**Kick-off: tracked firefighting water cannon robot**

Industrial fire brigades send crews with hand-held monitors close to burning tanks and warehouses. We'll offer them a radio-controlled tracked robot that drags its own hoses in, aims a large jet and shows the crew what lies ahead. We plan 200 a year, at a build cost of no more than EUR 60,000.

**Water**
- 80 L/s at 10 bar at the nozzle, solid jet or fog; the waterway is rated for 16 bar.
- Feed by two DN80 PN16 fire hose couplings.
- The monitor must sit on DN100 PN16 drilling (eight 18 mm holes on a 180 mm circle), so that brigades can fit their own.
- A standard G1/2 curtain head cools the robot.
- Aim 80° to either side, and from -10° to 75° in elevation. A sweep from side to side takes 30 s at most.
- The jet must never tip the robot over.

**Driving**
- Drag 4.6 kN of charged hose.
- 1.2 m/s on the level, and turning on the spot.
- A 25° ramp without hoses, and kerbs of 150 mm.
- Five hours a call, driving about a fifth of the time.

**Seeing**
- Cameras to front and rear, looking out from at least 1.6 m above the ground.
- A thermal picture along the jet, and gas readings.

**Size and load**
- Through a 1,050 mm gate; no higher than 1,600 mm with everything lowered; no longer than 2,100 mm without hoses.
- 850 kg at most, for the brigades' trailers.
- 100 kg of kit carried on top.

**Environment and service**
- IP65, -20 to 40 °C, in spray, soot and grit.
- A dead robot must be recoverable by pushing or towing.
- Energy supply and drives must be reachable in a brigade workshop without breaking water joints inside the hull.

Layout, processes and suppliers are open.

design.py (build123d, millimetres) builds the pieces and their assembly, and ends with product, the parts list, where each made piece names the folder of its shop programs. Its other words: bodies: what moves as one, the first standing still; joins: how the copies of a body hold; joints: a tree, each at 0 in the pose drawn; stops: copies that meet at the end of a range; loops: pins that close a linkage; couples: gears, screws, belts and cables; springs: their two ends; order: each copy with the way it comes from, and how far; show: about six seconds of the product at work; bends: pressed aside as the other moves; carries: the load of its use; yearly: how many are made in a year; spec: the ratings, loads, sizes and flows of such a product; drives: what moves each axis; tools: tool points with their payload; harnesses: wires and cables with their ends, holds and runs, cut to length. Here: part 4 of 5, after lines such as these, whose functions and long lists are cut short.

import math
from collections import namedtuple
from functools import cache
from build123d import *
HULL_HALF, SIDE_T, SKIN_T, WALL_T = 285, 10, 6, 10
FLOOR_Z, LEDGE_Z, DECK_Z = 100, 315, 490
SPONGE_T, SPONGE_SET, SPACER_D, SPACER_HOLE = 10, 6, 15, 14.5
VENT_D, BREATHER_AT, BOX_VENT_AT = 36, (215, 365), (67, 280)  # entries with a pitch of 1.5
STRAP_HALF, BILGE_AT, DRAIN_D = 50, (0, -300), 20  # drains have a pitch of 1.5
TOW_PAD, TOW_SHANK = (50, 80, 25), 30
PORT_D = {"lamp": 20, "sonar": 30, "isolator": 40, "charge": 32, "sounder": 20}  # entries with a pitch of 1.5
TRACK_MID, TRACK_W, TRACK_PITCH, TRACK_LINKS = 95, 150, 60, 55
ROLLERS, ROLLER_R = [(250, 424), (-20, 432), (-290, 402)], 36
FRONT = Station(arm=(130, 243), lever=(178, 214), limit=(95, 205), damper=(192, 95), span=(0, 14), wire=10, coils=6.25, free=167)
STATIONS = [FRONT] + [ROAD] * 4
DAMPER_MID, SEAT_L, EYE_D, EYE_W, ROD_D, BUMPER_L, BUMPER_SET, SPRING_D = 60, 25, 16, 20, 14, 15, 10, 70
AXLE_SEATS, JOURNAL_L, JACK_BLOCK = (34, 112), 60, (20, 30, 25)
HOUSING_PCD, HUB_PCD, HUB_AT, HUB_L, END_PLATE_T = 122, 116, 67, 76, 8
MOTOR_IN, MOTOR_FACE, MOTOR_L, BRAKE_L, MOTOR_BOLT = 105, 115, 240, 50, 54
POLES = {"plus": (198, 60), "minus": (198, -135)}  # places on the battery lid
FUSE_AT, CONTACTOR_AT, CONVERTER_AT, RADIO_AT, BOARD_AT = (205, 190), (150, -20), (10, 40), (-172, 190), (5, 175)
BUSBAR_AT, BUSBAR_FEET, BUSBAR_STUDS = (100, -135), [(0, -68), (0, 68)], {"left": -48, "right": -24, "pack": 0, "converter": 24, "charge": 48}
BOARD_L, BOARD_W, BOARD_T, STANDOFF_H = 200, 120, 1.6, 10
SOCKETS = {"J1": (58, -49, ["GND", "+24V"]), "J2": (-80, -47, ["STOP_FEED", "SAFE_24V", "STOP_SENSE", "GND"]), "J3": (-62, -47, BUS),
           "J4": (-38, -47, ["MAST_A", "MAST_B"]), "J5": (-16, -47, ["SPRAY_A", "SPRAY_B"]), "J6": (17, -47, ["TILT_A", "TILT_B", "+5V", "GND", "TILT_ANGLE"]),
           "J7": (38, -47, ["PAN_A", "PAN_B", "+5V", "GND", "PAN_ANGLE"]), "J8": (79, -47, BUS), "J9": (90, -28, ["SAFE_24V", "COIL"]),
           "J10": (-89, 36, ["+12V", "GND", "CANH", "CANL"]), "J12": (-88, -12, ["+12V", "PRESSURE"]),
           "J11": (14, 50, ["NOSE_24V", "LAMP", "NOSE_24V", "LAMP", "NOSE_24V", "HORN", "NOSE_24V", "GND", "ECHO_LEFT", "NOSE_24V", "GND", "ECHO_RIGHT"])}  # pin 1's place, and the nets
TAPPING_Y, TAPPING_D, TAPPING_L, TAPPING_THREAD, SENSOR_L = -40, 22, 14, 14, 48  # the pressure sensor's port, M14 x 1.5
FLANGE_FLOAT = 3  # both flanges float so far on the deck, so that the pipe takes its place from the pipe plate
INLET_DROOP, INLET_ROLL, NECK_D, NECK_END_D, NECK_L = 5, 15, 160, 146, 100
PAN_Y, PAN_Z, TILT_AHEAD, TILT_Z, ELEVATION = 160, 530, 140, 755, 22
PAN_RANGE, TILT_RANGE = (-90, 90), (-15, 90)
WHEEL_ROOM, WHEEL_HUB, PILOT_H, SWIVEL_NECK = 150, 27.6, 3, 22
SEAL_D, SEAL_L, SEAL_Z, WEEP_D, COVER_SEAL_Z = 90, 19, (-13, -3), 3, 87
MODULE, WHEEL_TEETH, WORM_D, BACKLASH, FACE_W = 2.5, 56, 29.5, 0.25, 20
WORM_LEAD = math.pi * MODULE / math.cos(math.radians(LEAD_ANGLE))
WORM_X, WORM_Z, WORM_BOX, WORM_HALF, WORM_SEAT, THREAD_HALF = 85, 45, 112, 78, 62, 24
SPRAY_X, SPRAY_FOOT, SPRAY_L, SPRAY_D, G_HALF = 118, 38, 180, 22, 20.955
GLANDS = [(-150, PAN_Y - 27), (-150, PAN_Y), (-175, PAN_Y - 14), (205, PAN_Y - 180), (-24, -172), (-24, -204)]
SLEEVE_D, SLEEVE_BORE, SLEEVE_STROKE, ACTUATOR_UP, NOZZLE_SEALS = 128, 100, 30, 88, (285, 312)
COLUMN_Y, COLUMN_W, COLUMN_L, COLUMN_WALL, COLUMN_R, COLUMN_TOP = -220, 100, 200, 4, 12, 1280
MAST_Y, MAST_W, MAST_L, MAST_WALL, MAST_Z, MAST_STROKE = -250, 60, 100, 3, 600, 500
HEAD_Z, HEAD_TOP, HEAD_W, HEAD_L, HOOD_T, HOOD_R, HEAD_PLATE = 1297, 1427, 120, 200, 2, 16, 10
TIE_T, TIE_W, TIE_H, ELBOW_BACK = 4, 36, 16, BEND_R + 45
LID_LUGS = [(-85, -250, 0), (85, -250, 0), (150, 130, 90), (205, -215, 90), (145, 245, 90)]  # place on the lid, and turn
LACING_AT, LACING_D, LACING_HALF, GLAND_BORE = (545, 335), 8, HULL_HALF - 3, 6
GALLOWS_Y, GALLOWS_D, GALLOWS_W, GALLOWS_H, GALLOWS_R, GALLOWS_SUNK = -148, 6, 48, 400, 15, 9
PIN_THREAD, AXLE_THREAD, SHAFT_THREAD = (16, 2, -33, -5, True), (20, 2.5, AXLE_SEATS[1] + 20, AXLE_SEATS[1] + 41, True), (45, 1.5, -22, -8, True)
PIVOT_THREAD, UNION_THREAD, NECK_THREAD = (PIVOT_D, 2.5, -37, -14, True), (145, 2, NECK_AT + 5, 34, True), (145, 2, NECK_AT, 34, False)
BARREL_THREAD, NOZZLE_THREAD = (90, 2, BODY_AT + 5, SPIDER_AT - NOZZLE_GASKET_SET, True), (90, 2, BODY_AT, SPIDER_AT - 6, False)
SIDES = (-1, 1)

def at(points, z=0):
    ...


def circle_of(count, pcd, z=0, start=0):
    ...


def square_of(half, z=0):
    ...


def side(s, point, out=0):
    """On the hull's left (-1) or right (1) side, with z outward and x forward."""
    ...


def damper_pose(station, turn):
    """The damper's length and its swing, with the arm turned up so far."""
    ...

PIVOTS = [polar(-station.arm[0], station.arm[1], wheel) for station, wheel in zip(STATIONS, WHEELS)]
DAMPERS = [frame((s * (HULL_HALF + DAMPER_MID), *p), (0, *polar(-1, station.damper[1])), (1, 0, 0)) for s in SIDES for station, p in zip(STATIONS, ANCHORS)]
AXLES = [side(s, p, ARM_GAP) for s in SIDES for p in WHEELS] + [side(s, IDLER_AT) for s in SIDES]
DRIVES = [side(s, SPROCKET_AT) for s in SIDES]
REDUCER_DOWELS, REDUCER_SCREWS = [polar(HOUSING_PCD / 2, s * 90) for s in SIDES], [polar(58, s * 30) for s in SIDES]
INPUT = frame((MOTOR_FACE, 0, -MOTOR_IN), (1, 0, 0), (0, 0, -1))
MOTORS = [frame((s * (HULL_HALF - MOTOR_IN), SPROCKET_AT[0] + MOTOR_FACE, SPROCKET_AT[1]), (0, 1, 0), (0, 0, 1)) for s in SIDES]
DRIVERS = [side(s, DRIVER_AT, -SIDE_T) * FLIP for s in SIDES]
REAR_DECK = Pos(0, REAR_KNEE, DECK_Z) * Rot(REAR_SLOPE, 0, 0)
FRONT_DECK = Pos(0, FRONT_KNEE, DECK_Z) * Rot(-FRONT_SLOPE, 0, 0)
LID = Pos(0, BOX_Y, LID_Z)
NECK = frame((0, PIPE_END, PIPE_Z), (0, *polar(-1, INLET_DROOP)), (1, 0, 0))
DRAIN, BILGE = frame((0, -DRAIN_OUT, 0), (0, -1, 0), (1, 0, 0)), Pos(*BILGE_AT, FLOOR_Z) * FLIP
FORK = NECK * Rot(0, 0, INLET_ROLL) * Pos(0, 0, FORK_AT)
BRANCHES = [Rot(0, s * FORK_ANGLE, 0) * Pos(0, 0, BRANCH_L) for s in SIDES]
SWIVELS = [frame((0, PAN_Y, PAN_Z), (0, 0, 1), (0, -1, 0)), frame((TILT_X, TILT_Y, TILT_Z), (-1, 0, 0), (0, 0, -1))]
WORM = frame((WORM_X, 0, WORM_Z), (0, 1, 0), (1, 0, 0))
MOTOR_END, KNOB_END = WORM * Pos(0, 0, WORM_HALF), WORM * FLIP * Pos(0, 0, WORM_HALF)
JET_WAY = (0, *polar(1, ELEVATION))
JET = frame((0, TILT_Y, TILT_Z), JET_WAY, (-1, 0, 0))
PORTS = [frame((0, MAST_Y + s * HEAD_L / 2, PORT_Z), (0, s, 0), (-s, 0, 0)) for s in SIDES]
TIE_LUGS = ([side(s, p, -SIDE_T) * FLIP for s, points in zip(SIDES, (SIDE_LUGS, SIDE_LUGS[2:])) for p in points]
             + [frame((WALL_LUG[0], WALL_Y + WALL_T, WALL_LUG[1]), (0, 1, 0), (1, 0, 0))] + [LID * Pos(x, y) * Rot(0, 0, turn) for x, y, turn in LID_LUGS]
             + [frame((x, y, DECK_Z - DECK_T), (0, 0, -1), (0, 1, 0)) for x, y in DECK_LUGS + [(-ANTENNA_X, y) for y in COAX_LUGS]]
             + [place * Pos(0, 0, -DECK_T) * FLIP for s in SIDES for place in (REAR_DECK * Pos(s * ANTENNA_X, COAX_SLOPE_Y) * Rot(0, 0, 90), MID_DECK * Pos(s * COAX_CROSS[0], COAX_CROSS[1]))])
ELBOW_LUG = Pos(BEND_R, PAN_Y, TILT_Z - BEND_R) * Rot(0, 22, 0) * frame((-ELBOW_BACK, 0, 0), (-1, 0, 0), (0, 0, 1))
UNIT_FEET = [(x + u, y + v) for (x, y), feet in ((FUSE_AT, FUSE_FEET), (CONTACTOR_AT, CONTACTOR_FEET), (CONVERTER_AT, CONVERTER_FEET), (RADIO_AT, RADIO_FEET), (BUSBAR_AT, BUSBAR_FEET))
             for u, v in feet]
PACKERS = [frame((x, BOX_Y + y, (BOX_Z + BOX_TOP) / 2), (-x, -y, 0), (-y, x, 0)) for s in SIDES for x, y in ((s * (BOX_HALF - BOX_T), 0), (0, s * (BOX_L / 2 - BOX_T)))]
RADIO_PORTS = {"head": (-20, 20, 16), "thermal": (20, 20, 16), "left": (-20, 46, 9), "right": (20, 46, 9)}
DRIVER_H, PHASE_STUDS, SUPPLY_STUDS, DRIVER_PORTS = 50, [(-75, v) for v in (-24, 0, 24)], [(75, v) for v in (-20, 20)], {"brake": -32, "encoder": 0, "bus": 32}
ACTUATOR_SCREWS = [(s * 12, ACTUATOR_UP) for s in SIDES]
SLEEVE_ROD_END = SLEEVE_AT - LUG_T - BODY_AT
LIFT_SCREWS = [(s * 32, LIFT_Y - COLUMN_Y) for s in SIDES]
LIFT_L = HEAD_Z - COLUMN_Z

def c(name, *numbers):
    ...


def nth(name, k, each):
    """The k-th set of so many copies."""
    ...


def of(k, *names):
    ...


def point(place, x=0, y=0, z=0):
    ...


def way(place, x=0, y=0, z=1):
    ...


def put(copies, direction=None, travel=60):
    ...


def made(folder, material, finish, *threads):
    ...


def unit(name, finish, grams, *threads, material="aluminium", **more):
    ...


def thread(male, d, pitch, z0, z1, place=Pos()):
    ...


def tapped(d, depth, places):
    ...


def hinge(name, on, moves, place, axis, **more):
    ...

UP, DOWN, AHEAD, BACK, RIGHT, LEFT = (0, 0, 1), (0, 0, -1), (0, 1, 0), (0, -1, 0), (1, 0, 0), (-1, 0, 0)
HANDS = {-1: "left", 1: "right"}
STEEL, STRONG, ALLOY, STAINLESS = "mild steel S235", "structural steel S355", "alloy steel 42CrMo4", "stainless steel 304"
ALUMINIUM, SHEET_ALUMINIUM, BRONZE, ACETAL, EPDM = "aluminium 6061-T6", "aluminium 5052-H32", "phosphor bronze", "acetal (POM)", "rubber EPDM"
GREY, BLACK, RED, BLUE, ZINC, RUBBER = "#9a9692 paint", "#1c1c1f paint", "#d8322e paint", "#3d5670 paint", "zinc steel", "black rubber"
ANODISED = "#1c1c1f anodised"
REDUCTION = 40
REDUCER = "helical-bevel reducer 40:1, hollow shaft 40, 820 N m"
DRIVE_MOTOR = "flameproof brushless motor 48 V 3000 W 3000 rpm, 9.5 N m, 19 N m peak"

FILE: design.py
GEARMOTOR = "flameproof DC gear motor 24 V 60 W 75 rpm 5 N m, with hollow output and multi-turn absolute encoder"
SLEEVE_DRIVE = "linear actuator 24 V 20 W 600 N, stroke 30, self-locking, with end switches"
LIFT_DRIVE = "flameproof tubular linear actuator 24 V 60 W 750 N, stroke 500, Tr20x4 screw, with end switches"
DAMPER, FRONT_DAMPER = (f"hydraulic coil-over damper {size}, eyes 16, with a threaded spring seat" for size in ("275 x 88", "195 x 45"))
STOP = "flameproof emergency stop button, 2 NC, M20"
TAPER_BEARING, SWIVEL_BEARING = "tapered roller bearing 32009, 45 x 75 x 20", "tapered roller bearing 32918, 90 x 125 x 23"
WHEEL_BEARING, THRUST_BEARING = "ball bearing 6205-2RS, 25 x 52 x 15", "thrust ball bearing 51120, 100 x 135 x 25"

pieces = {
    "Belly": made("belly", STEEL, GREY), "Tail": made("tail", STEEL, GREY), "Hull side": made("hull_side", STRONG, GREY),
    "Rear wall": made("rear_wall", STEEL, GREY), "Sill": made("sill", STEEL, GREY), "Deck frame": made("deck_frame", STEEL, GREY),
    "Hull post": made("hull_post", STRONG, GREY), "Jack block": made("jack_block", STEEL, GREY), "Deck gasket": made("deck_gasket", "foam", RUBBER),
    "Deck": made("deck", STEEL, GREY), "Tunnel cheek": made("tunnel_cheek", STEEL, GREY), "Antenna boss": made("antenna_boss", STEEL, GREY),
    "Hatch": made("hatch", STEEL, GREY), "Lashing eye": made("lashing_eye", STEEL, GREY), "Side plate": made("side_plate", STEEL, BLACK), "Pivot pin": made("pivot_pin", ALLOY, ZINC),
    "Roller pin": made("roller_pin", ALLOY, ZINC), "Top roller": made("top_roller", ACETAL, "black plastic"), "Swing arm": made("swing_arm", STRONG, BLACK),
    "Arm boss": made("arm_boss", STRONG, BLACK), "Arm bush": made("arm_bush", BRONZE, "bronze"), "Arm post": made("arm_post", STRONG, BLACK),
    "Spring": made("spring", "spring steel", BLACK), "Axle": made("axle", ALLOY, BLACK), "Road wheel": made("road_wheel", ALUMINIUM, BLACK),
    "Tyre": made("tyre", "rubber NR", RUBBER), "Idler": made("idler", ALUMINIUM, BLACK), "Wheel spacer": made("wheel_spacer", STEEL, ZINC),
    "Tension slide": made("tension_slide", STRONG, BLACK), "Sprocket": made("sprocket", "wear steel 450 HB", BLACK),
    "Sprocket hub": made("sprocket_hub", "steel C45", BLACK), "End plate": made("end_plate", STEEL, BLACK),
    "Sprocket shaft": made("sprocket_shaft", ALLOY, "blackened steel", thread(True, *SHAFT_THREAD[:4])), "Bearing housing": made("bearing_housing", "steel C45", BLACK),
    "Battery trough": made("battery_trough", STEEL, GREY), "Battery box end": made("battery_end", STEEL, GREY), "Battery box rim": made("battery_rim", STEEL, GREY),
    "Battery pad": made("battery_pad", "foam", "black foam"), "Battery lid": made("battery_lid", STEEL, GREY), "Control board": made("control_board", "FR4", "green plastic"),
    "Main pipe": made("main_pipe", STAINLESS, RED), "Pipe mitre": made("pipe_mitre", STAINLESS, RED), "Pipe stub": made("pipe_stub", STAINLESS, RED),
    "Pipe flange": made("pipe_flange", STAINLESS, RED), "Pipe plate": made("pipe_plate", STAINLESS, "#3a3432 paint"), "Inlet neck": made("inlet_neck", STAINLESS, RED, thread(False, *NECK_THREAD[:4])),
    "Inlet spigot": made("inlet_spigot", ALUMINIUM, ANODISED), "Collector": made("collector", "aluminium A356", BLACK), "Valve housing": made("valve_housing", ALUMINIUM, BLACK),
    "Inlet union": made("inlet_union", STAINLESS, RED, thread(True, *UNION_THREAD[:4])), "Monitor flange": made("monitor_flange", STAINLESS, RED),
    "Swivel flange": made("swivel_flange", STAINLESS, RED), "Swivel housing": made("swivel_housing", ALUMINIUM, RED), "Stop finger": made("stop_finger", STAINLESS, "stainless steel"),
    "Pan cover": made("pan_cover", STAINLESS, "stainless steel"), "Tilt cover": made("tilt_cover", STAINLESS, RED),
    "Spindle": made("spindle", STAINLESS, "stainless steel"), "Worm wheel": made("worm_wheel", BRONZE, "bronze"), "Worm": made("worm", ALLOY, "blackened steel"),
    "Motor adapter": made("motor_adapter", ALUMINIUM, RED), "Worm cap": made("worm_cap", ALUMINIUM, RED), "Override knob": made("override_knob", ALUMINIUM, BLACK),
    "Riser pipe": made("riser_pipe", STAINLESS, RED), "Elbow": made("elbow", STAINLESS, RED), "Cross pipe": made("cross_pipe", STAINLESS, RED),
    "Return bend": made("return_bend", STAINLESS, RED), "Spray stalk": made("spray_stalk", STAINLESS, "stainless steel"),
    "Barrel": made("barrel", STAINLESS, "stainless steel", thread(True, *BARREL_THREAD[:4])),
    "Nozzle body": made("nozzle_body", ALUMINIUM, ANODISED, thread(False, *NOZZLE_THREAD[:4])),
    "Spider": made("spider", STAINLESS, "stainless steel"), "Baffle": made("baffle", STAINLESS, "stainless steel"),
    "Nozzle sleeve": made("nozzle_sleeve", ALUMINIUM, ANODISED), "Sleeve yoke": made("sleeve_yoke", ALUMINIUM, ANODISED),
    "Nozzle bracket": made("nozzle_bracket", STAINLESS, BLACK), "Mast foot": made("mast_foot", STEEL, BLACK), "Mast column": made("mast_column", STEEL, BLACK),
    "Guide pad": made("guide_pad", ACETAL, "white plastic"), "Mast wiper": made("mast_wiper", ACETAL, "black plastic"), "Mast collar": made("mast_collar", ALUMINIUM, BLACK),
    "Inner mast": made("inner_mast", ALUMINIUM, ANODISED), "Head base": made("head_base", ALUMINIUM, ANODISED),
    "Head hood": made("head_hood", SHEET_ALUMINIUM, BLACK), "Head end": made("head_end", SHEET_ALUMINIUM, BLACK), "Bezel": made("bezel", STAINLESS, "stainless steel"),
    "Tie lug": made("tie_lug", STEEL, GREY), "Elbow lug": made("elbow_lug", STAINLESS, RED), "Barrel lug": made("barrel_lug", STAINLESS, RED),
    "Lacing bar": made("lacing_bar", STEEL, GREY), "Cable gallows": made("cable_gallows", STEEL, GREY), "Tow pad": made("tow_pad", STEEL, GREY),
    "Tunnel gasket": made("tunnel_gasket", "foam", RUBBER), "Inlet bush": made("inlet_bush", ACETAL, "black plastic"), "Nozzle gasket": made("nozzle_gasket", EPDM, RUBBER),
    "Limit post": made("limit_post", STRONG, GREY), "Butt strap": made("butt_strap", STEEL, GREY),
    "Battery packer": made("battery_packer", "foam", "black foam"), "Gib pad": made("gib_pad", ACETAL, "white plastic"),
    "Hand hole cover": made("hand_cover", STEEL, BLACK), "Lens hood": made("lens_hood", ALUMINIUM, ANODISED),
    "Front arm": made("front_arm", STRONG, BLACK), "Front spring": made("front_spring", "spring steel", BLACK), "Sprocket bush": made("sprocket_bush", BRONZE, "bronze"),
    "Tunnel arch": made("tunnel_arch", STEEL, GREY), "Sensor boss": made("sensor_boss", STAINLESS, RED),
    "Head rim": made("head_rim", SHEET_ALUMINIUM, BLACK), "Head gasket": made("head_gasket", "foam", RUBBER),

    "Track": unit(f"endless rubber track {TRACK_W} x {TRACK_PITCH} x {TRACK_LINKS}, steel cores and cords, flame-retardant", RUBBER, 36000, material="rubber"),
    "Tow eye": unit("eye bolt DIN 580 M20", ZINC, 450, thread(True, 20, 2.5, 0, -TOW_SHANK), material="steel"),
    "Damper body": unit(DAMPER, BLACK, 750, material="steel"), "Damper rod": unit(DAMPER, "chrome", 400, material="steel"),
    "Front damper body": unit(FRONT_DAMPER, BLACK, 680, material="steel"), "Front damper rod": unit(FRONT_DAMPER, "chrome", 380, material="steel"),
    "Bump rubber": unit("damper bump rubber 36 x 15, for a 14 mm rod", RUBBER, 15, material="rubber"),
    "Hub circlip": unit("circlip DIN 471 75x2.5", "steel", 25, material="stainless steel", flexible=True),
    "Gasket sleeve": unit("spacer sleeve 8.4 x 15 x 6", "stainless steel", 6, material="stainless steel"),
    "Hull breather": unit("membrane breather and relief valve M36x1.5, IP67, lifts at 50 mbar, with flame arrestor", GREY, 120, thread(True, VENT_D, 1.5, 0, -14)),
    "Battery vent": unit("battery relief vent M36x1.5 with a 30 mm nose, IP67, membrane, lifts at 30 mbar, with flame arrestor", ANODISED, 130, thread(True, VENT_D, 1.5, 0, -14)),
    "Box grommet": unit("sealing grommet 30 x 40, for 4 to 5 mm walls", RUBBER, 10, material="silicone"),
    "Pressure sensor": unit("pressure transmitter 0 to 25 bar, 12 V, 4 to 20 mA, M14x1.5, with its seal", "stainless steel", 90, thread(True, TAPPING_THREAD, 1.5, 0, -12), material="stainless steel"),
    "Pivot washer": unit("support washer DIN 988 S 25x35x2", "steel", 7, material="stainless steel"),
    "Axle washer": unit("support washer DIN 988 S 22x32x2", "steel", 7, material="stainless steel"),
    "Pivot circlip": unit("circlip DIN 471 25x1.2", "steel", 2, material="stainless steel", flexible=True),
    "Bilge plug": unit("screw plug DIN 908 M20x1.5, with its seal", "stainless steel", 40, thread(True, DRAIN_D, 1.5, 0, -14), material="stainless steel"),
    "Sprocket key": unit("parallel key DIN 6885 A 14x9x70", "steel", 66, material="steel"), "Reducer key": unit("parallel key DIN 6885 A 12x8x90", "steel", 66, material="steel"),
    "Wheel key": unit("parallel key DIN 6885 A 6x6x18", "steel", 5, material="stainless steel"), "Worm key": unit("parallel key DIN 6885 A 4x4x16", "steel", 2, material="steel"),
    "Shaft nut": unit("self-locking bearing nut GUK M45x1.5", "steel", 130, thread(False, 45, 1.5, 0, 12.3), material="steel"),
    "Shaft bearing inner": unit(TAPER_BEARING, "steel", 130, material="steel"), "Shaft bearing outer": unit(TAPER_BEARING, "steel", 210, material="steel"),
    "Shaft seal": unit("double-lip shaft seal 55 x 75 x 10", RUBBER, 35, material="rubber NBR"), "Worm seal": unit("shaft seal 12 x 19 x 3", RUBBER, 1, material="rubber NBR"),
    "Wheel bearing inner": unit(WHEEL_BEARING, "steel", 45, material="steel"), "Wheel bearing outer": unit(WHEEL_BEARING, "steel", 85, material="steel"),
    "Slide washer": unit("heavy washer DIN 7349 10.5", ZINC, 13, material="steel"), "Sealing washer": unit("bonded washer 12.7 x 20 x 1.5", ZINC, 2, material="steel"),
    "Reducer case": unit(REDUCER, BLUE, 13000, *tapped(12, 22, circle_of(6, HOUSING_PCD, -SIDE_T)),
                         *tapped(8, 18, [INPUT * p for p in square_of(MOTOR_BOLT)] + at(REDUCER_SCREWS, -SIDE_T)), material="cast iron"),
    "Reducer diamond pin": unit("diamond locating pin 12 x 20, hardened, with a press-fit shank", "steel", 15, material="steel"),
    "Reducer output": unit(REDUCER, "steel", 4000, material="steel"), "Reducer input": unit(REDUCER, "steel", 400, material="steel"),
    "Drive stator": unit(DRIVE_MOTOR, BLUE, 11000, *tapped(6, 14, circle_of(4, 100, MOTOR_L, 45)), material="cast iron"),
    "Drive rotor": unit(DRIVE_MOTOR, "steel", 5000, material="steel"),
    "Drive brake": unit("spring-applied brake 24 V 25 W 16 N m", ZINC, 3000, *tapped(4, 10, circle_of(2, 68, BRAKE_L, 90)), material="steel"),
    "Drive encoder": unit("incremental encoder 5 V, 1024 lines, with Hall tracks", "black plastic", 150),
    "Battery pack": unit("lithium battery pack 13S 48 V 200 Ah, 200 A, with protection board, thermistors and burst disc", "#2f62a8 plastic", 72000),
    "Main fuse": unit("bolt-down fuse 160 A 80 V in its holder, with a fused 40 A tap", "black plastic", 120, material="PBT"),
    "Minus busbar": unit("insulated busbar 250 A, five M8 studs", "black plastic", 300, material="PBT"),
    "Contactor": unit("sealed DC contactor 200 A, coil 24 V 5 W, with precharge resistor and a fused 10 A tap", "black plastic", 450, material="PBT"),
    "Converter": unit("DC converter 48 V to 24 V 360 W, limited to 15 A", "aluminium", 550),
    "Radio": unit("control radio and video encoder 12 V 15 W, CAN, two powered camera ports", "aluminium", 800),
    "Motor driver": unit("brushless motor driver 48 V 80 A, 160 A peak, CAN with terminator, with brake output", ANODISED, 1900),
    "Standoff": unit("hexagon standoff M3 x 10, male and female", "brass", 2, thread(True, 3, 0.5, 0, -5), thread(False, 3, 0.5, STANDOFF_H, 3), material="brass"),
    "Headlamp": unit("flameproof LED headlamp 24 V 18 W", "chrome", 450, thread(True, 20, 1.5, 0, -16)),
    "Obstacle sensor": unit("ultrasonic sensor M30, 24 V, 3.5 m", "stainless steel", 150, thread(True, 30, 1.5, 0, -40)),
    "Sounder": unit("flameproof sounder 24 V 5 W", BLACK, 200, thread(True, 20, 1.5, 0, -16)),
    "Isolator": unit("flameproof battery isolator switch 48 V 200 A", RED, 400, thread(True, PORT_D["isolator"], 1.5, 0, -40)),
    "Charging socket": unit("charging socket 60 V 30 A, fused, with screw cap", "aluminium", 220, thread(True, 32, 1.5, 0, -30)),
    "Stop switch": unit(STOP, "stainless steel", 350, thread(True, 20, 1.5, 0, -18), material="stainless steel"), "Stop button": unit(STOP, "#b81f3a plastic", 30, material="PC"),
    "Control antenna": unit("whip antenna 433 MHz, bulkhead foot M20", BLACK, 380, thread(True, 20, 1.5, 0, -30)),
    "Video antenna": unit("whip antenna 350 MHz, bulkhead foot M20", BLACK, 360, thread(True, 20, 1.5, 0, -30)),
    "Check valve": unit("twin-flap check valve cartridge DN80 PN16", "stainless steel", 600, material="stainless steel"),
    "Drain valve": unit("automatic ball drip valve PN16, M20x1.5", "stainless steel", 110, thread(True, DRAIN_D, 1.5, 0, -14), material="stainless steel"),
    "Thrust bearing inner": unit(THRUST_BEARING, "steel", 650, material="stainless steel"), "Thrust bearing outer": unit(THRUST_BEARING, "steel", 320, material="stainless steel"),
    "Inlet circlip": unit("spiral circlip 100x2.9, for a DIN 471 groove", "steel", 46, material="stainless steel", flexible=True),
    "Hose coupling": unit("fire hose coupling DN80 PN16, M90x2 tail, with its seals", ANODISED, 600, thread(True, 90, 2, 0, -26), thread(False, 95, 4, 22, 48)),
    "Hose end": unit("fire hose tail DN80 PN16, with coupling and guard sleeve", "#e8493f plastic", 1300, thread(True, 95, 4, 0, -26)),
    "Spindle circlip": unit("circlip DIN 471 90x3", "steel", 45, material="stainless steel", flexible=True),
    "Spindle shim": unit("shim ring DIN 988 90x110, chosen to take out the end play", "steel", 24, material="steel"),
    "Swivel bearing inner": unit(SWIVEL_BEARING, "steel", 300, material="steel"), "Swivel bearing outer": unit(SWIVEL_BEARING, "steel", 530, material="steel"),
    "Gearmotor": unit(GEARMOTOR, RED, 1900), "Gearmotor output": unit(GEARMOTOR, "steel", 60, material="steel"),
    "Spray head": unit("water curtain spray head G1/2", "stainless steel", 130, thread(False, G_HALF, 1.814, 0, 17), material="stainless steel"),
    "Sleeve actuator": unit(SLEEVE_DRIVE, BLACK, 480, *tapped(5, -11, at([(x, 0) for x, _ in ACTUATOR_SCREWS]))),
    "Sleeve rod": unit(SLEEVE_DRIVE, "stainless steel", 50, *tapped(5, 13, at([(0, 0)], SLEEVE_ROD_END)), material="stainless steel"),
    "Thermal camera": unit("flameproof thermal camera 12 V 5 W", "#3b3d3c paint", 1800),
    "Lift actuator": unit(LIFT_DRIVE, "aluminium", 3200, *tapped(6, -14, at([(x, 0) for x, _ in LIFT_SCREWS]))),
    "Lift rod": unit(LIFT_DRIVE, "stainless steel", 900, *tapped(10, 22, at([(0, 0)], LIFT_L)), material="stainless steel"),
    "Gas detector": unit("pumped six-gas detector 12 V 3 W, 0.5 L/min, with microphone and two camera ports", "#e0b020 plastic", 380, material="PC"),
    "Gas filter": unit("sintered water-stop filter M10, push-in for 4 mm hose", "stainless steel", 12, thread(True, 10, 1.5, 0, -HEAD_PLATE - 2), material="stainless steel"),
    "Air probe": unit("temperature and humidity probe M10, 5 V", "stainless steel", 18, thread(True, 10, 1.5, 0, -HEAD_PLATE - 2), material="stainless steel"),
    "Gland": unit("flameproof cable gland M16x1.5, for 4 to 8 mm", "nickel", 30, thread(True, 16, 1.5, 0, -8), material="brass"),
    "Head camera": unit("flameproof camera 12 V 3 W, with its window", "#15181c plastic", 420),
    # Threadlocker also seals the threads that pass through hull, deck, battery lid and head.
    **{name: {"bought": standard + " stainless with threadlocker"} for name, standard in {
        "Deck screw": "ISO7380 M8x25", "Pipe plate screw": "ISO4762 M8x25", "Neck screw": "ISO4026 M6x10", "Flange bolt": "ISO4017 M16x50", "Cap screw": "ISO4762 M5x14",
        "Gearmotor screw": "ISO4762 M5x16", "Knob screw": "ISO4026 M5x8", "Yoke screw": "ISO4762 M5x16", "Bracket screw": "ISO4762 M5x12", "Camera bolt": "ISO4762 M5x12",
        "Foot screw": "ISO4762 M10x20", "Collar screw": "ISO4026 M6x6", "Lift screw": "ISO10642 M6x20", "Rod screw": "ISO4762 M10x25", "Hood screw": "ISO7380 M4x10",
        "Bezel screw": "ISO4762 M4x20", "Swivel screw": "ISO4762 M8x100", "Gib screw": "ISO4026 M6x6", "Hand hole screw": "ISO7380 M4x6"}.items()},
    **{name: {"bought": standard + " zinc with threadlocker"} for name, standard in {
        "Side plate bolt": "ISO4017 M10x20", "Reducer screw": "ISO4762 M8x25", "Slide bolt": "ISO4762 M10x30", "Sprocket bolt": "ISO4017 M12x35", "End bolt": "ISO4017 M16x35",
        "Housing screw": "ISO4762 M12x40", "Motor screw": "ISO4762 M8x25", "Brake screw": "ISO4762 M6x60", "Encoder screw": "ISO4762 M4x10", "Box screw": "ISO4762 M10x20",
        "Lid screw": "ISO4762 M6x12", "Unit screw": "ISO4762 M5x10", "Board screw": "ISO4762 M3x6", "Driver screw": "ISO4762 M6x16"}.items()},
    **{name: {"bought": standard} for name, standard in {
        "Pin nut": "ISO7040 M16 zinc", "Axle nut": "ISO7040 M20 zinc", "Jack screw": "ISO4017 M12x90 zinc", "Jack nut": "ISO4032 M12 zinc", "Damper clip": "DIN6799 12",
        "Pivot nut": "ISO7040 M20 zinc", "Reducer dowel": "ISO2338 12x20", "Stop pin": "ISO2338 10x18 stainless", "Baffle nut": "ISO7040 M12 stainless", "Flange washer": "ISO7089 M16 stainless",
        "Pad screw": "ISO7380 M6x16 stainless with locking patch", "Detector screw": "ISO4762 M5x14 stainless with locking patch",
        "Worm bearing inner": "BEARING 6203", "Worm bearing outer": "BEARING 6203", "Housing seal": "ORING 140x3", "Inlet seal": "ORING 93x4", "Deck seal": "ORING 215x3",
        "Spindle seal": "ORING 85x3", "Spigot seal": "ORING 85x3", "Cover seal": "ORING 121x2", "Sleeve seal": "ORING 94.5x3", "Camera seal": "ORING 56x3",
        "Pipe plate washer": "ISO7089 M8 stainless"}.items()},
}

bodies, joins, joints, stops, loops, couples, springs, bends, drives, order = {"hull": ["Belly-1"]}, [], [], [], [], [], [], [], [], []


def join(kind, first, *others):
    joins.extend([first, other, kind] for other in others)


def group(name, *steps):
    order.append({"group": name, "steps": list(steps)})


# The hull is MIG welded in a jig, then painted.
join("weld", "Belly-1", "Tail-1", *c("Sill", 1, 2), *c("Tow pad", 3, 4))
join("weld", "Tail-1", "Rear wall-1", *c("Tow pad", 1, 2))
join("weld", *of(1, "Deck frame", "Belly", "Rear wall"))
for k in (1, 2):
    join("weld", f"Hull side-{k}", *of(1, "Belly", "Tail", "Rear wall", "Deck frame"), f"Jack block-{k}", *nth("Hull post", k, 5), *nth("Limit post", k, 5))
order += [put("Belly-1"), put("Tail-1", BACK), put(c("Tow pad", 1, 2), AHEAD, 200), put(c("Tow pad", 3, 4), BACK), put(c("Sill", 1, 2), UP, 400), put("Rear wall-1", UP)]
for k, s in enumerate(SIDES, 1):
    order += [put(f"Hull side-{k}", (s, 0, 0)), put([f"Jack block-{k}", *nth("Hull post", k, 5), *nth("Limit post", k, 5)], (s, 0, 0))]
order += [put(c("Tie lug", 1, 2, 3, 4), RIGHT), put(c("Tie lug", 5, 6), LEFT), put("Tie lug-7", AHEAD), put("Lacing bar-1", RIGHT, 620),
          put("Deck frame-1", UP), put(c("Tow eye", 1, 2), BACK), put(c("Tow eye", 3, 4), AHEAD), put("Bilge plug-1", DOWN), put("Hull breather-1", BACK)]


def wheel_on_axle(n, name, wheel, tyres, carrier, s, drive):
    """The wheel with its bearings, built aside and then locked on axle n."""
    inner, outer = nth("Wheel bearing inner", n, 2), nth("Wheel bearing outer", n, 2)
    bodies[name] = [wheel, *tyres, *outer]
    bodies[carrier] += [*of(n, "Axle", "Wheel spacer", "Axle washer", "Axle nut"), *inner]
    joints.append(hinge(name, carrier, name, AXLES[n - 1] * Pos(0, 0, TRACK_MID), LEFT))
    couples.append({"follows": name, "drive": f"{HANDS[s]} track", "between": [(tyres[::s] or [wheel])[0], f"Sprocket-{drive}"], "belt": f"Track-{drive}"})
    join("press", wheel, *outer)
    join("glue", wheel, *tyres)
    group(name, put(wheel), *[put(tyre, (t * s, 0, 0)) for tyre, t in zip(tyres, SIDES)], put([inner[0], outer[0]], (-s, 0, 0)),
          put(f"Wheel spacer-{n}", (s, 0, 0), 130), put([inner[1], outer[1]], (s, 0, 0)))
    order.extend([put("@" + name, (s, 0, 0), 160), put(f"Axle washer-{n}", (s, 0, 0)), put(f"Axle nut-{n}", (s, 0, 0))])


# Running gear. Pins and their nuts are bedded in sealant where they pass through the hull
for k, s in enumerate(SIDES, 1):
    hand, out, inward = HANDS[s], (s, 0, 0), (-s, 0, 0)
    join("weld", f"Tension slide-{k}", f"Axle-{10 + k}")
    group(f"{hand} slide", put(f"Tension slide-{k}"), put(f"Axle-{10 + k}", out))
    group(f"{hand} jack", put(f"Jack screw-{k}"), put(f"Jack nut-{k}", AHEAD))
    order += [put(f"@{hand} slide", out), put(nth("Slide washer", k, 4), out), put(nth("Slide bolt", k, 4), out), put(f"@{hand} jack", BACK, 65),
              put(nth("Pivot pin", k, 5), out), put(nth("Pivot nut", k, 5), inward)]
    for i, station in enumerate(STATIONS):
        n = 5 * (k - 1) + i + 1
        arm, damper, rod = (f"{hand} {name} {i + 1}" for name in ("arm", "damper", "damper rod"))
        crank, spring, tube, piston = (of(k, "Front arm", "Front spring", "Front damper body", "Front damper rod") if station is FRONT
                                       else of(n - k, "Swing arm", "Spring", "Damper body", "Damper rod"))
        bodies[arm] = [crank, *of(n, "Arm boss", "Arm bush", "Arm post"), f"Damper clip-{10 + n}"]
        bodies[damper], bodies[rod] = [tube], [piston, f"Bump rubber-{n}"]
        join("weld", crank, *of(n, "Arm boss", "Arm post", "Axle"))
        join("press", *of(n, "Arm boss", "Arm bush"))
        join("press", piston, f"Bump rubber-{n}")
        bends.append([f"Bump rubber-{n}", tube])
        strut, length = DAMPERS[n - 1], station.damper[0]
        lengths, swings = zip(*[damper_pose(station, turn) for turn in range(station.span[0], station.span[1] + 1)])
        joints += [hinge(arm, "hull", arm, side(s, PIVOTS[i], JOURNAL_L / 2), LEFT, range=list(station.span)),
                   hinge(damper, "hull", damper, strut, LEFT, range=[round(min(swings), 2), round(max(swings), 2)]),
                   {"name": rod, "type": "slide", "on": damper, "moves": rod, "at": point(strut, z=length / 2), "axis": way(strut),
                    "range": [math.floor(min(lengths) - length), math.ceil(max(lengths) - length)]}]
        stops += [{"joint": arm, "at": end, "between": [crank, f"Limit post-{n}"]} for end in station.span]
        loops.append({"between": [rod, arm], "at": point(strut, z=length), "axis": RIGHT})
        springs.append({"copy": spring, "from": [damper, point(strut, z=SEAT_L)], "to": [rod, point(strut, z=length - SEAT_L)]})
        group(arm + " weldment", put(crank), put(of(n, "Arm boss", "Arm post", "Axle"), out))
        group(arm, put(f"@{arm} weldment"), put(f"Arm bush-{n}", out, 70))
        # The damper comes assembled; its spring goes on over the eye, behind a slotted seat, and the other seat is wound up once both eyes are on their posts
        group(rod, put(piston), put(f"Bump rubber-{n}", way(strut, z=-1), 130))
        group(damper, put(tube), put(spring, way(strut), 140), put("@" + rod, way(strut), 140))
        order += [put("@" + arm, out, 170), put(f"Pivot washer-{n}", out, 110), put(f"Pivot circlip-{n}", out, 110)]
    for i in range(5):
        n = 5 * (k - 1) + i + 1
        order += [put(f"@{hand} damper {i + 1}", out, 170), put(c("Damper clip", n, 10 + n), BACK, 15)]
        wheel_on_axle(n, f"{hand} wheel {i + 1}", f"Road wheel-{n}", nth("Tyre", n, 2), f"{hand} arm {i + 1}", s, k)
    wheel_on_axle(10 + k, f"{hand} idler", f"Idler-{k}", [], "hull", s, k)
    rollers = range(3 * k - 2, 3 * k + 1)
    for i, n in enumerate(rollers):
        name = f"{hand} roller {i + 1}"
        bodies[name] = of(n, "Top roller")
        joints.append(hinge(name, "hull", name, side(s, ROLLERS[i], TRACK_MID), LEFT))
        couples.append({"follows": name, "drive": f"{hand} track", "between": [f"Top roller-{n}", f"Sprocket-{k}"], "belt": f"Track-{k}"})
    order += [put(c("Roller pin", *rollers, 6 + k), out), put(c("Pin nut", *rollers, 6 + k), inward), put(c("Top roller", *rollers), out, 150)]

# Battery box, with the electrics on its lid. It is welded tight and its lid is laid on sealant, so that it opens only through its two vents
join("weld", "Battery trough-1", *c("Battery box end", 1, 2), "Battery box rim-1")
join("weld", "Battery box rim-1", *c("Battery box end", 1, 2))
for k, wall in enumerate(("Battery trough-1", "Battery box end-1", "Battery trough-1", "Battery box end-2"), 1):
    join("glue", wall, f"Battery packer-{k}")
for k, wall in enumerate(["Battery lid-1"] * 2 + ["Battery trough-1"] * 2, 1):
    join("press", wall, f"Box grommet-{k}")
group("battery lid", put("Battery lid-1"), put(c("Tie lug", *range(8, 8 + len(LID_LUGS))), UP), put(c("Box grommet", 1, 2), UP))
group("battery", put("Battery trough-1"), put("Battery box end-1", BACK), put("Battery box end-2", AHEAD), put("Battery box rim-1", UP),
      *[put(f"Battery packer-{k}", way(place)) for k, place in enumerate(PACKERS, 1)], put("Box grommet-3", LEFT), put("Box grommet-4", RIGHT), put("Battery pack-1", UP, 200),
      put("Battery pad-1", UP), put("@battery lid", UP), put(nth("Lid screw", 1, 10), UP), put([*of(1, "Main fuse", "Contactor", "Converter", "Radio", "Minus busbar"), *nth("Standoff", 1, 6)], UP),
      put(nth("Unit screw", 1, len(UNIT_FEET)), UP, 80), put("Control board-1", UP, 80), put(nth("Board screw", 1, 6), UP))
order += [put("@battery", UP, 400), put(nth("Box screw", 1, 4), UP, 400), put("Battery vent-1", LEFT, 170), put("Battery vent-2", RIGHT, 170)]

# Track drives
for k, s in enumerate(SIDES, 1):
    hand, out, inward = HANDS[s], (s, 0, 0), (-s, 0, 0)
    inner, outer = nth("Shaft bearing inner", k, 2), nth("Shaft bearing outer", k, 2)
    bodies[f"{hand} sprocket"] = [*of(k, "Sprocket", "Sprocket bush", "Hub circlip", "Sprocket hub", "End plate", "End bolt", "Sprocket shaft", "Sprocket key", "Reducer key", "Shaft nut", "Reducer output"),
                                  *nth("Sprocket bolt", k, 6), *inner]
    bodies[f"{hand} rotor"] = of(k, "Drive rotor", "Reducer input")
    joints += [hinge(f"{hand} track", "hull", f"{hand} sprocket", DRIVES[k - 1], LEFT), hinge(f"{hand} rotor", "hull", f"{hand} rotor", MOTORS[k - 1], AHEAD)]
    couples.append({"follows": f"{hand} rotor", "drive": f"{hand} track", "ratio": s * REDUCTION, "between": of(k, "Reducer input", "Reducer output"), "unit": True})
    drives.append({"joint": f"{hand} track", "by": of(k, "Drive stator", "Drive rotor"), "rated": 360, "peak": 720, "speed": 450, "brake": True})
    join("press", f"Bearing housing-{k}", *outer, f"Shaft seal-{k}")
    join("press", f"Sprocket shaft-{k}", *inner)
    join("press", *of(k, "Sprocket", "Sprocket bush"))
    group(f"{hand} sprocket", put(f"Sprocket-{k}"), put(f"Sprocket bush-{k}", out))
    join("press", f"Hull side-{k}", *of(k, "Reducer dowel", "Reducer diamond pin"))
    group(f"{hand} drive", put(of(k, "Reducer case", "Reducer output", "Reducer input")), put(of(k, "Drive stator", "Drive rotor"), AHEAD), put(nth("Motor screw", k, 4), AHEAD, 300),
          put(f"Drive brake-{k}", AHEAD, 90), put(nth("Brake screw", k, 4), AHEAD, 90), put(f"Drive encoder-{k}", AHEAD), put(nth("Encoder screw", k, 2), AHEAD))
    group(f"{hand} shaft", put(f"Bearing housing-{k}"), put([inner[1], outer[1]], out), put(f"Shaft seal-{k}", out), put(f"Sprocket shaft-{k}", out, 220),
          put([inner[0], outer[0]], inward, 170), put(f"Shaft nut-{k}", inward, 150), put(of(k, "Sprocket key", "Reducer key"), AHEAD), put(f"Housing seal-{k}", inward, 150))
    # The drive hangs on its dowels and two screws of its own before the shaft goes in, and stays when that is drawn.
    order += [put(of(k, "Reducer dowel", "Reducer diamond pin"), out), {"put": [f"@{hand} drive"], "path": [[-70 * s, 0, 0], [0, 45, 0], [0, 0, 400]]}, put(nth("Reducer screw", k, 2), out),
              put(f"@{hand} shaft", out, 200), put(nth("Sealing washer", k, 6), out, 100), put(nth("Housing screw", k, 6), out, 100),
              put(f"Sprocket hub-{k}", out, 100), put(f"End plate-{k}", out), put(f"End bolt-{k}", out), put(f"@{hand} sprocket", out, 100), put(f"Hub circlip-{k}", out), put(nth("Sprocket bolt", k, 6), out),
              {"put": [f"Track-{k}"], "in_place": "wound"},
              put(f"Side plate-{k}", out), put([*nth("Side plate bolt", k, 5), *c("Side plate bolt", *range(8 + 3 * k, 11 + 3 * k), 16 + k)], out),
              {"put": [f"Motor driver-{k}"], "path": [[-60 * s, 0, 0], [0, 0, 200]]}, put(nth("Driver screw", k, 4), inward, 80)]

order += [put([*c("Headlamp", 1, 2), *c("Obstacle sensor", 1, 2), *of(1, "Sounder", "Isolator", "Charging socket")], AHEAD, 90), put(of(1, "Stop switch", "Stop button"), UP, 150)]

# The top is built on a stand: deck, main pipe (TIG welded, the two seams under its flange from inside), monitor and mast.
# For service it is unplugged through the hatch and hoisted off whole, with no water joint or gland opened; battery and drives then lie open.
join("weld", *of(1, "Main pipe", "Pipe mitre", "Pipe plate", "Inlet union", "Sensor boss"))
join("weld", *of(1, "Pipe stub", "Pipe mitre", "Pipe flange"))
join("weld", "Deck-1", *c("Tunnel cheek", 1, 2), *c("Antenna boss", 1, 2))
join("weld", "Tunnel arch-1", "Deck-1", *c("Tunnel cheek", 1, 2))  # seams that cross a gasket are ground flush
group("pipe weldment", put("Main pipe-1"), put("Pipe plate-1", BACK), put("Inlet union-1", way(NECK)), put("Pipe mitre-1", (0, 1, 1)), put("Pipe stub-1", UP), put("Pipe flange-1", UP),
      put("Sensor boss-1", LEFT))
join("glue", "Pipe plate-1", "Tunnel gasket-1")
join("glue", "Deck-1", "Deck gasket-1")
group("main pipe", put("@pipe weldment"), put(of(1, "Spigot seal", "Deck seal"), UP), put("Inlet bush-1", way(NECK)), put("Pressure sensor-1", LEFT),
      {"put": ["Tunnel gasket-1"], "in_place": "opened"}, put(c("Gasket sleeve", *range(29, 35)), AHEAD))
group("deck", put("Deck-1"), put([*c("Tunnel cheek", 1, 2), *c("Antenna boss", 1, 2), "Cable gallows-1"], UP, 90), put("Tunnel arch-1", BACK),
      put(c("Tie lug", *range(13, len(TIE_LUGS) + 1)), DOWN))
# The pipe plate is screwed to the arch before the flange is bolted.
top = [put("@deck"), put([*of(1, "Control antenna", "Video antenna"), *nth("Gland", 1, len(GLANDS))], UP), put("Deck gasket-1", DOWN, 100),
       put(nth("Gasket sleeve", 1, 12), DOWN), put(nth("Gasket sleeve", 3, 6), way(REAR_DECK, z=-1)), put("Butt strap-1", DOWN), put(c("Deck screw", 11, 12), UP),
       {"put": ["@main pipe"], "path": [[0, -FLANGE_FLOAT, 0], [0, 0, -200]]}, put(c("Pipe plate washer", 1, 2), BACK, 10), put(c("Pipe plate screw", 1, 2), BACK, 150),
       put("Monitor flange-1", UP), put(nth("Flange washer", 1, 8), UP), put(nth("Flange bolt", 1, 8), UP, 90)]

# Twin inlet
bodies["inlet"] = [*of(1, "Inlet spigot", "Inlet seal", "Inlet circlip", "Thrust bearing inner", "Collector", "Drain valve", "Hose end"),
                   *c("Valve housing", 1, 2), *c("Check valve", 1, 2), *c("Hose coupling", 1, 2)]
# The inlet has no setting: it follows its hoses on the greased thrust bearing, and the seal's friction steadies it.
joints.append(hinge("inlet swivel", "hull", "inlet", NECK * Pos(0, 0, NECK_L / 2), way(NECK), holds_by=of(1, "Inlet seal", "Inlet union")))
join("weld", "Collector-1", "Inlet spigot-1", *c("Valve housing", 1, 2))
join("press", "Inlet union-1", "Inlet bush-1")
join("press", "Inlet neck-1", "Inlet bush-2")
NECK_IN = way(NECK, z=-1)
group("neck", put("Inlet neck-1"), put("Inlet bush-2", NECK_IN, 90))
group("inlet", put("Collector-1"), put("Inlet spigot-1", NECK_IN),
      *[put(f"{name}-{k}", way(FORK * branch), 100) for name in ("Valve housing", "Check valve", "Hose coupling") for k, branch in enumerate(BRANCHES, 1)],
      put("Drain valve-1", way(FORK * DRAIN)), put("@neck", NECK_IN, 100), put(of(1, "Thrust bearing inner", "Thrust bearing outer"), NECK_IN, 80),
      put("Inlet circlip-1", NECK_IN), put("Inlet seal-1", NECK_IN))

# Monitor: turret and barrel are TIG welded in two stages. Both spindles and the swivel flange first get the welds next to them, and are finished as these
# three small weldments; the closing welds, made in a jig with the seats capped, lie 80 or more from any finished face.
# The pan and tilt swivels are alike. They are packed with grease, and their covers, caps and gear motors are laid on flange sealant
join("weld", *of(1, "Riser pipe", "Spindle", "Elbow"))
join("weld", *of(1, "Cross pipe", "Elbow", "Return bend", "Spray stalk"))
join("weld", "Return bend-1", "Swivel flange-1")
join("weld", "Elbow-2", "Spindle-2", "Barrel-1")
join("weld", *of(1, "Barrel", "Nozzle bracket"))
group("pan spindle weldment", put("Spindle-1"), put("Stop finger-1", AHEAD), put("Riser pipe-1", UP))
group("tilt spindle weldment", put("Spindle-2"), put("Stop finger-2", way(JET, z=-1)), put("Elbow-2", LEFT))
group("return bend weldment", put("Return bend-1"), put("Swivel flange-1", LEFT))
group("turret weldment", put("Elbow-1"), put("Cross pipe-1", RIGHT), put("Spray stalk-1", UP), put("Elbow lug-1", way(ELBOW_LUG)), put("@pan spindle weldment", DOWN), put("@return bend weldment", RIGHT))
group("barrel weldment", put("Barrel-1"), put("Nozzle bracket-1", JET_WAY, 110), put("Barrel lug-1", LEFT), put("@tilt spindle weldment", way(JET, z=-1)))
bodies["turret"] = [*of(1, "Riser pipe", "Elbow", "Cross pipe", "Return bend", "Spray stalk", "Spray head", "Elbow lug", "Swivel flange")]
bodies["barrel"] = ["Elbow-2", *of(1, "Barrel", "Barrel lug", "Nozzle body", "Nozzle gasket", "Spider", "Baffle", "Baffle nut", "Nozzle bracket", "Sleeve actuator", "Thermal camera"),
                    *c("Sleeve seal", 1, 2), *nth("Bracket screw", 1, 4), *nth("Camera bolt", 1, 4)]

for k, (axis, fixed, moving, span) in enumerate([("pan", "hull", "turret", PAN_RANGE), ("tilt", "turret", "barrel", [a - ELEVATION for a in TILT_RANGE])], 1):
    swivel, cover, seals = SWIVELS[k - 1], f"{axis.title()} cover-1", nth("Worm seal", k, 2)
    onward, back, motor_way, knob_way = way(swivel), way(swivel, z=-1), way(swivel * MOTOR_END), way(swivel * KNOB_END)
    inner, outer, small_inner, small_outer = (nth(name, k, 2) for name in ("Swivel bearing inner", "Swivel bearing outer", "Worm bearing inner", "Worm bearing outer"))
    bodies[fixed] += [*of(k, "Swivel housing", "Motor adapter", "Worm cap", "Gearmotor"), cover, *seals, *outer, *small_outer,
                      *nth("Swivel screw", k, 4), *nth("Stop pin", k, 2), *nth("Cap screw", k, 8), *nth("Gearmotor screw", k, 4)]
    bodies[moving] += [*of(k, "Spindle", "Stop finger", "Cover seal", "Spindle shim", "Spindle circlip", "Worm wheel", "Wheel key"), *nth("Spindle seal", k, 2), *inner]
    bodies[f"{axis} worm"] = [*of(k, "Worm", "Worm key", "Gearmotor output", "Override knob", "Knob screw"), *small_inner]
    joints += [hinge(axis, fixed, moving, swivel * Pos(0, 0, WORM_Z), (UP, RIGHT)[k - 1], range=list(span)), hinge(f"{axis} worm", fixed, f"{axis} worm", swivel * WORM, motor_way)]
    couples.append({"follows": f"{axis} worm", "drive": axis, "ratio": (-1, 1)[k - 1] * WHEEL_TEETH, "between": of(k, "Worm", "Worm wheel")})
    stops += [{"joint": axis, "at": limit, "between": [f"Stop finger-{k}", pin]} for limit, pin in zip(span, nth("Stop pin", k, 2))]
    drives.append({"joint": axis, "by": of(k, "Gearmotor", "Gearmotor output"), "rated": 100, "peak": 125, "speed": 8, "brake": True})  # no brake: the worm locks itself
    join("press", f"Spindle-{k}", *inner)
    join("press", f"Worm-{k}", *small_inner)
    join("press", f"Swivel housing-{k}", outer[0], *small_outer)
    join("press", cover, outer[1], *nth("Stop pin", k, 2))
    join("weld", *of(k, "Spindle", "Stop finger"))
    for name, holder, seal in zip(("adapter", "cap"), of(k, "Motor adapter", "Worm cap"), seals):
        join("press", holder, seal)
        group(f"{axis} {name}", put(holder), put(seal, motor_way if name == "cap" else knob_way))
    # Both cups are pressed in on the bench, with cover and housing flat on the anvil; the cones are pressed on the spindle by themselves.
    group(f"{axis} cover", put(cover), put(outer[1], onward), put(nth("Stop pin", k, 2), onward))
    group(f"{axis} housing", put(f"Swivel housing-{k}"), put(outer[0], back))
    group(moving, put(f"@{moving} weldment"), put(f"Cover seal-{k}", back, 110), put(inner[1], back, 110), put(f"@{axis} cover", back, 120), put(f"Wheel key-{k}", way(swivel, 1, 0, 0)),
          put(f"Worm wheel-{k}", back, 90), put(f"@{axis} housing", back, 110), put(inner[0], back), put(f"Spindle shim-{k}", back), put(f"Spindle circlip-{k}", back),
          *[put(seal, back) for seal in nth("Spindle seal", k, 2)[::-1]], {**put(f"Worm-{k}", knob_way, 200), "lead": WORM_LEAD, "at": point(swivel * WORM)},
          put([small_inner[0], small_outer[0]], motor_way), put([small_inner[1], small_outer[1]], knob_way),
          put(f"@{axis} adapter", motor_way), put(nth("Cap screw", 2 * k - 1, 4), motor_way), put(f"@{axis} cap", knob_way), put(nth("Cap screw", 2 * k, 4), knob_way),
          put(f"Worm key-{k}", way(swivel, 1, 0, 0)), put(of(k, "Gearmotor", "Gearmotor output"), motor_way), put(nth("Gearmotor screw", k, 4), motor_way, 170),
          put(f"Override knob-{k}", knob_way), put(f"Knob screw-{k}", way(swivel, 1, 0, 0)))
top += [put("@turret", UP, 100), put(nth("Swivel screw", 1, 4), UP, 110), put("Spray head-1", UP),
        {"put": ["@barrel"], "path": [[-SEAL_L - PILOT_H, 0, 0], [0, 400, 0]]}, put(nth("Swivel screw", 2, 4), RIGHT, 130)]

# Nozzle
JET_BACK = way(JET, z=-1)
bodies["sleeve"] = [*of(1, "Nozzle sleeve", "Sleeve yoke", "Sleeve rod"), *nth("Yoke screw", 1, 5)]
joints.append({"name": "spray pattern", "type": "slide", "on": "barrel", "moves": "sleeve", "at": point(JET, z=NOZZLE_SEALS[0]), "axis": JET_BACK, "range": [0, SLEEVE_STROKE]})
drives.append({"joint": "spray pattern", "by": of(1, "Sleeve actuator", "Sleeve rod"), "rated": 600, "peak": 900, "speed": 8, "brake": True})  # no brake: the screw locks itself
group("nozzle", put("Nozzle body-1"), put("Spider-1", JET_BACK), put("Baffle-1", JET_WAY, 200), put("Baffle nut-1", JET_BACK), put("Nozzle gasket-1", JET_BACK),
      put("Sleeve seal-1", JET_WAY, 80), put("Sleeve seal-2", JET_WAY))
group("sleeve", put("Nozzle sleeve-1"), put("Sleeve yoke-1", JET_BACK), put(nth("Yoke screw", 1, 4), JET_BACK))
top += [put("@nozzle", JET_WAY, 150), put(of(1, "Sleeve actuator", "Sleeve rod"), way(JET, 0, 1, 0)), put(nth("Bracket screw", 1, 4), JET_BACK),
        put("Thermal camera-1", way(JET, 0, -1, 0)), put(nth("Camera bolt", 1, 4), way(JET, 0, -1, 0), 100), put("@sleeve", JET_WAY, 120), put("Yoke screw-5", JET_WAY)]

# Mast and head
bodies["mast"] = [*of(1, "Inner mast", "Head base", "Lift rod", "Rod screw", "Gas detector", "Air probe", "Head hood", "Head rim", "Head gasket", "Bezel", "Lens hood"), *c("Detector screw", 1, 2),
                  *nth("Hood screw", 1, 4), *c("Head end", 1, 2), *c("Head camera", 1, 2), *c("Camera seal", 1, 2), *c("Gas filter", 1, 2), *nth("Bezel screw", 1, 8)]
joints.append({"name": "mast lift", "type": "slide", "on": "hull", "moves": "mast", "at": [0, MAST_Y, COLUMN_TOP], "axis": UP, "range": [0, MAST_STROKE]})
drives.append({"joint": "mast lift", "by": of(1, "Lift actuator", "Lift rod"), "rated": 750, "peak": 950, "speed": 20, "brake": True})  # no brake: the screw locks itself
join("weld", *of(1, "Mast foot", "Mast column"))
join("weld", *of(1, "Inner mast", "Head base"))
join("weld", "Head hood-1", *c("Head end", 1, 2))
join("weld", "Head rim-1", "Head hood-1", *c("Head end", 1, 2))
join("glue", "Head base-1", "Head gasket-1")
group("inner mast", put("Inner mast-1"), put("Head base-1", UP))
group("hood", put("Head hood-1"), put("Head end-1", BACK), put("Head end-2", AHEAD), put("Head rim-1", DOWN),
      *[put(copies, way(port)) for k, port in enumerate(PORTS, 1) for copies in (f"Camera seal-{k}", f"Head camera-{k}", ("Bezel-1", "Lens hood-1")[k - 1], nth("Bezel screw", k, 4))])
group("column", put("Mast foot-1"), put("Mast column-1", UP), put(of(1, "Lift actuator", "Lift rod"), UP, 800), put(c("Lift screw", 1, 2), DOWN),
      *[step for k in (1, 2) for step in (put(of(k, "Guide pad", "Gib pad"), UP, 700), put(nth("Pad screw", k, 2), LEFT), put(nth("Pad screw", k + 2, 2), RIGHT))],
      put("Mast wiper-1", UP), put("Mast collar-1", UP, 100), put("@inner mast", UP, 720), put(nth("Gib screw", 1, 8), RIGHT),
      put(c("Collar screw", 1, 2), LEFT), put(c("Collar screw", 3, 4), RIGHT), put("Rod screw-1", UP))
group("top", *top, put("@column", UP, GALLOWS_H + 30), put(nth("Foot screw", 1, 4), UP, 30), put([*c("Gas filter", 1, 2), "Air probe-1"], DOWN, 30), put("Gas detector-1", UP),
      put(c("Detector screw", 1, 2), UP, 100), put("Head gasket-1", UP, 100), put("@hood", UP, 100), put(c("Hood screw", 1, 2), LEFT), put(c("Hood screw", 3, 4), RIGHT),
      put("Hand hole cover-1", RIGHT), put(nth("Hand hole screw", 1, 4), RIGHT))

# The top is lowered a little aft of its place, and drawn forward on to both gaskets by its screws; then come the inlet and the hatch.
SQUEEZE = SPONGE_T - SPONGE_SET
group("hatch", put("Hatch-1"), put(nth("Lashing eye", 1, 4), way(FRONT_DECK)))
order += [{"put": ["@top"], "path": [[0, -SQUEEZE, SQUEEZE], [0, 0, 200]]}, put(c("Pipe plate washer", 3, 4, 5, 6), BACK, 10), put(c("Pipe plate screw", 3, 4, 5, 6), BACK, 150),
          put(nth("Deck screw", 1, 10), UP), put(nth("Deck screw", 3, 6), way(REAR_DECK)), put("@inlet", way(NECK), 120), put("Neck screw-1", RIGHT),
          put(c("Gasket sleeve", *range(19, 29)), way(FRONT_DECK), 20), put("@hatch", way(FRONT_DECK), 40), put(c("Deck screw", *range(19, 29)), way(FRONT_DECK), 30),
          put("Hose end-1", way(FORK * BRANCHES[1]))]

# Tie lugs and bars are welded on with their weldments.
for k, host in enumerate(["Hull side-1"] * 4 + ["Hull side-2"] * 2 + ["Rear wall-1"] + ["Battery lid-1"] * len(LID_LUGS) + ["Deck-1"] * len(TIE_LUGS[12:]), 1):
    join("weld", host, f"Tie lug-{k}")
join("weld", "Lacing bar-1", *c("Hull side", 1, 2))
join("weld", "Cable gallows-1", "Deck-1")
join("weld", "Hatch-1", *nth("Lashing eye", 1, 4))
join("weld", "Elbow lug-1", "Elbow-1")
join("weld", "Barrel lug-1", "Barrel-1")


def end(on, by, where, out, **more):
    return {"on": on, "by": by, "at": list(where), "out": list(out), **more}


def socket(on, by, place, **more):
    return end(on, by, point(place), way(place), **more)


def plug(ref, **more):
    return {"board": "Control board-1", "ref": ref, **LABELLED, **more}


def stud(on, unit_at, y, height, out):
    return end(on, "ring M8", point(LID * Pos(*unit_at), y=y, z=height), out, row=UP)


def busbar(name, out):
    return stud("Minus busbar-1", BUSBAR_AT, BUSBAR_STUDS[name], 24, out)


def driver_stud(k, where, out):
    return end(f"Motor driver-{k}", "ring M6", point(DRIVERS[k - 1], *where, DRIVER_H + 8), out, row=way(DRIVERS[k - 1]))


def driver_port(k, name, by):
    return socket(f"Motor driver-{k}", by, DRIVERS[k - 1] * Pos(DRIVER_PORTS[name], 0, DRIVER_H + 4))


def radio_port(name, by, **more):
    x, z, _ = RADIO_PORTS[name]
    return end("Radio-1", by, point(LID * Pos(*RADIO_AT), x, -59, z), BACK, **LABELLED, **more)


def tie(k, bundle, name="Tie lug", places=TIE_LUGS):
    return {"tie": f"{name}-{k}", "at": point(places[k - 1], z=TIE_H + bundle / 2), "along": way(places[k - 1], 1, 0, 0)}


def laced(x, rise, along):
    return {"tie": "Lacing bar-1", "at": [x, LACING_AT[0], LACING_AT[1] + rise], "along": along}


def gland(k):
    return {"by": f"Gland-{k}", "at": [*GLANDS[k - 1], DECK_Z + 8.5], "along": UP}


def cable(kind, d, start, finish, nets, amps, first=1, pins=range(1, 9)):
    """The first two cores carry the power; pins are those at the far end."""
    colours = ["brown", "blue", "white", "green", "yellow", "grey", "pink", "red"]
    return {"kind": kind, "d": d, "from": start, "to": finish, "cores": [[net, str(first + k), str(pins[k]), colours[k], amps if k < 2 else 0.05] for k, net in enumerate(nets)]}


def harness(name, after, ends, runs, **more):
    harnesses.append({"name": name, "after": after, "ends": ends, "runs": runs, **more})


# Rails: 48 V 148 A from the pack, by the 160 A fuse, the isolator and the contactor, to both track drivers, and back by the busbar; charging at 30 A by the fuse's tap.
#        24 V 14 A from the converter to the board; from the board 12 V 2.5 A, 5 V 0.3 A and 3.3 V 0.1 A.
# Track motors 70 A, brakes 1 A, encoders: each on its own driver, which hangs on CAN (J3, J8).
# Pan (J7) and tilt (J6) motors with their angle encoders, 2.5 A each; mast (J4) 2.5 A; spray pattern (J5) 0.8 A: the board's four bridges.
# Stop button (J2): one contact feeds the contactor's coil (J9) and both brakes, the other enables the four bridges and is read by the controller.
# Lamps, sounder and obstacle sensors: J11. Water pressure, 4 to 20 mA: J12. Radio (J10): it feeds the thermal camera and the head, and has both antennas.
harnesses = []
LABELLED, THREADED = {"keyed": "labelled, and cut to reach its own socket"}, {"fitted_in_place": True}
BY_HATCH = {**THREADED, "after": "Deck screw-1"}
NETS = {ref: nets for ref, (_, _, nets) in SOCKETS.items()}
VIDEO = ["+12V", "GND", "TX+", "TX-", "RX+", "RX-"]
SENSOR_PINS, CAN_PINS = (1, 3, 4), (2, 3, 4, 5)  # IEC 60947-5-2: +V, 0 V, output; CiA 303-1: V+, ground, CAN_H, CAN_L, with the screen on pin 1
MAIN, FEED, PHASE, CHARGE = "35 mm2 silicone ", "25 mm2 silicone ", "16 mm2 silicone ", "6 mm2 silicone "
PACK_AMPS, DRIVE_AMPS, PHASE_AMPS = 148, 70, 78

harness("Battery link", "Board screw-1", {"pole": stud("Battery pack-1", POLES["plus"], 0, 24, AHEAD), "fuse": stud("Main fuse-1", FUSE_AT, -25, 24, BACK)},
        [["pole", 86, "fuse"]], wires=[["PACK+", "pole.1", "fuse.1", MAIN + "red", PACK_AMPS]])
harness("Minus link", "Board screw-1", {"pole": stud("Battery pack-1", POLES["minus"], 0, 24, LEFT), "bar": busbar("pack", RIGHT)},
        [["pole", 79, "bar"]], wires=[["PACK-", "pole.1", "bar.1", MAIN + "black", PACK_AMPS]])
harness("Converter input", "Board screw-1",
        {"in": end("Converter-1", "lead", point(LID * Pos(*CONVERTER_AT), 30, -35, 20), BACK, row=RIGHT), "minus": busbar("converter", (-1, 0.5, 0)),
         "tap": end("Contactor-1", "spade 6.3", point(LID * Pos(*CONTACTOR_AT), -30, -20, 40), LEFT)},
        [["in", 100, "tap"], ["in", 135, "minus"]], wires=[["+48V", "tap.1", "in.2", "2.5 mm2 red", 8], ["PACK-", "minus.1", "in.1", "2.5 mm2 black", 8]])
harness("Board supply", "Board screw-1", {"out": end("Converter-1", "lead", point(LID * Pos(*CONVERTER_AT), 40, 20, 34), UP, row=RIGHT), "board": plug("J1")},
        [["out", 90, "board"]], wires=[["GND", "out.1", "board.1", "AWG16 silicone black", 14], ["+24V", "out.2", "board.2", "AWG16 silicone red", 14]])
harness("Contactor coil", "Board screw-1", {"coil": end("Contactor-1", "lead", point(LID * Pos(*CONTACTOR_AT), -20, 35, 45), AHEAD, row=RIGHT), "board": plug("J9")},
        [{"via": ["coil", 160, "board"], "cover": "twisted"}], wires=[["SAFE_24V", "board.1", "coil.1", "AWG20 red", 0.2], ["COIL", "board.2", "coil.2", "AWG20 blue", 0.2]])
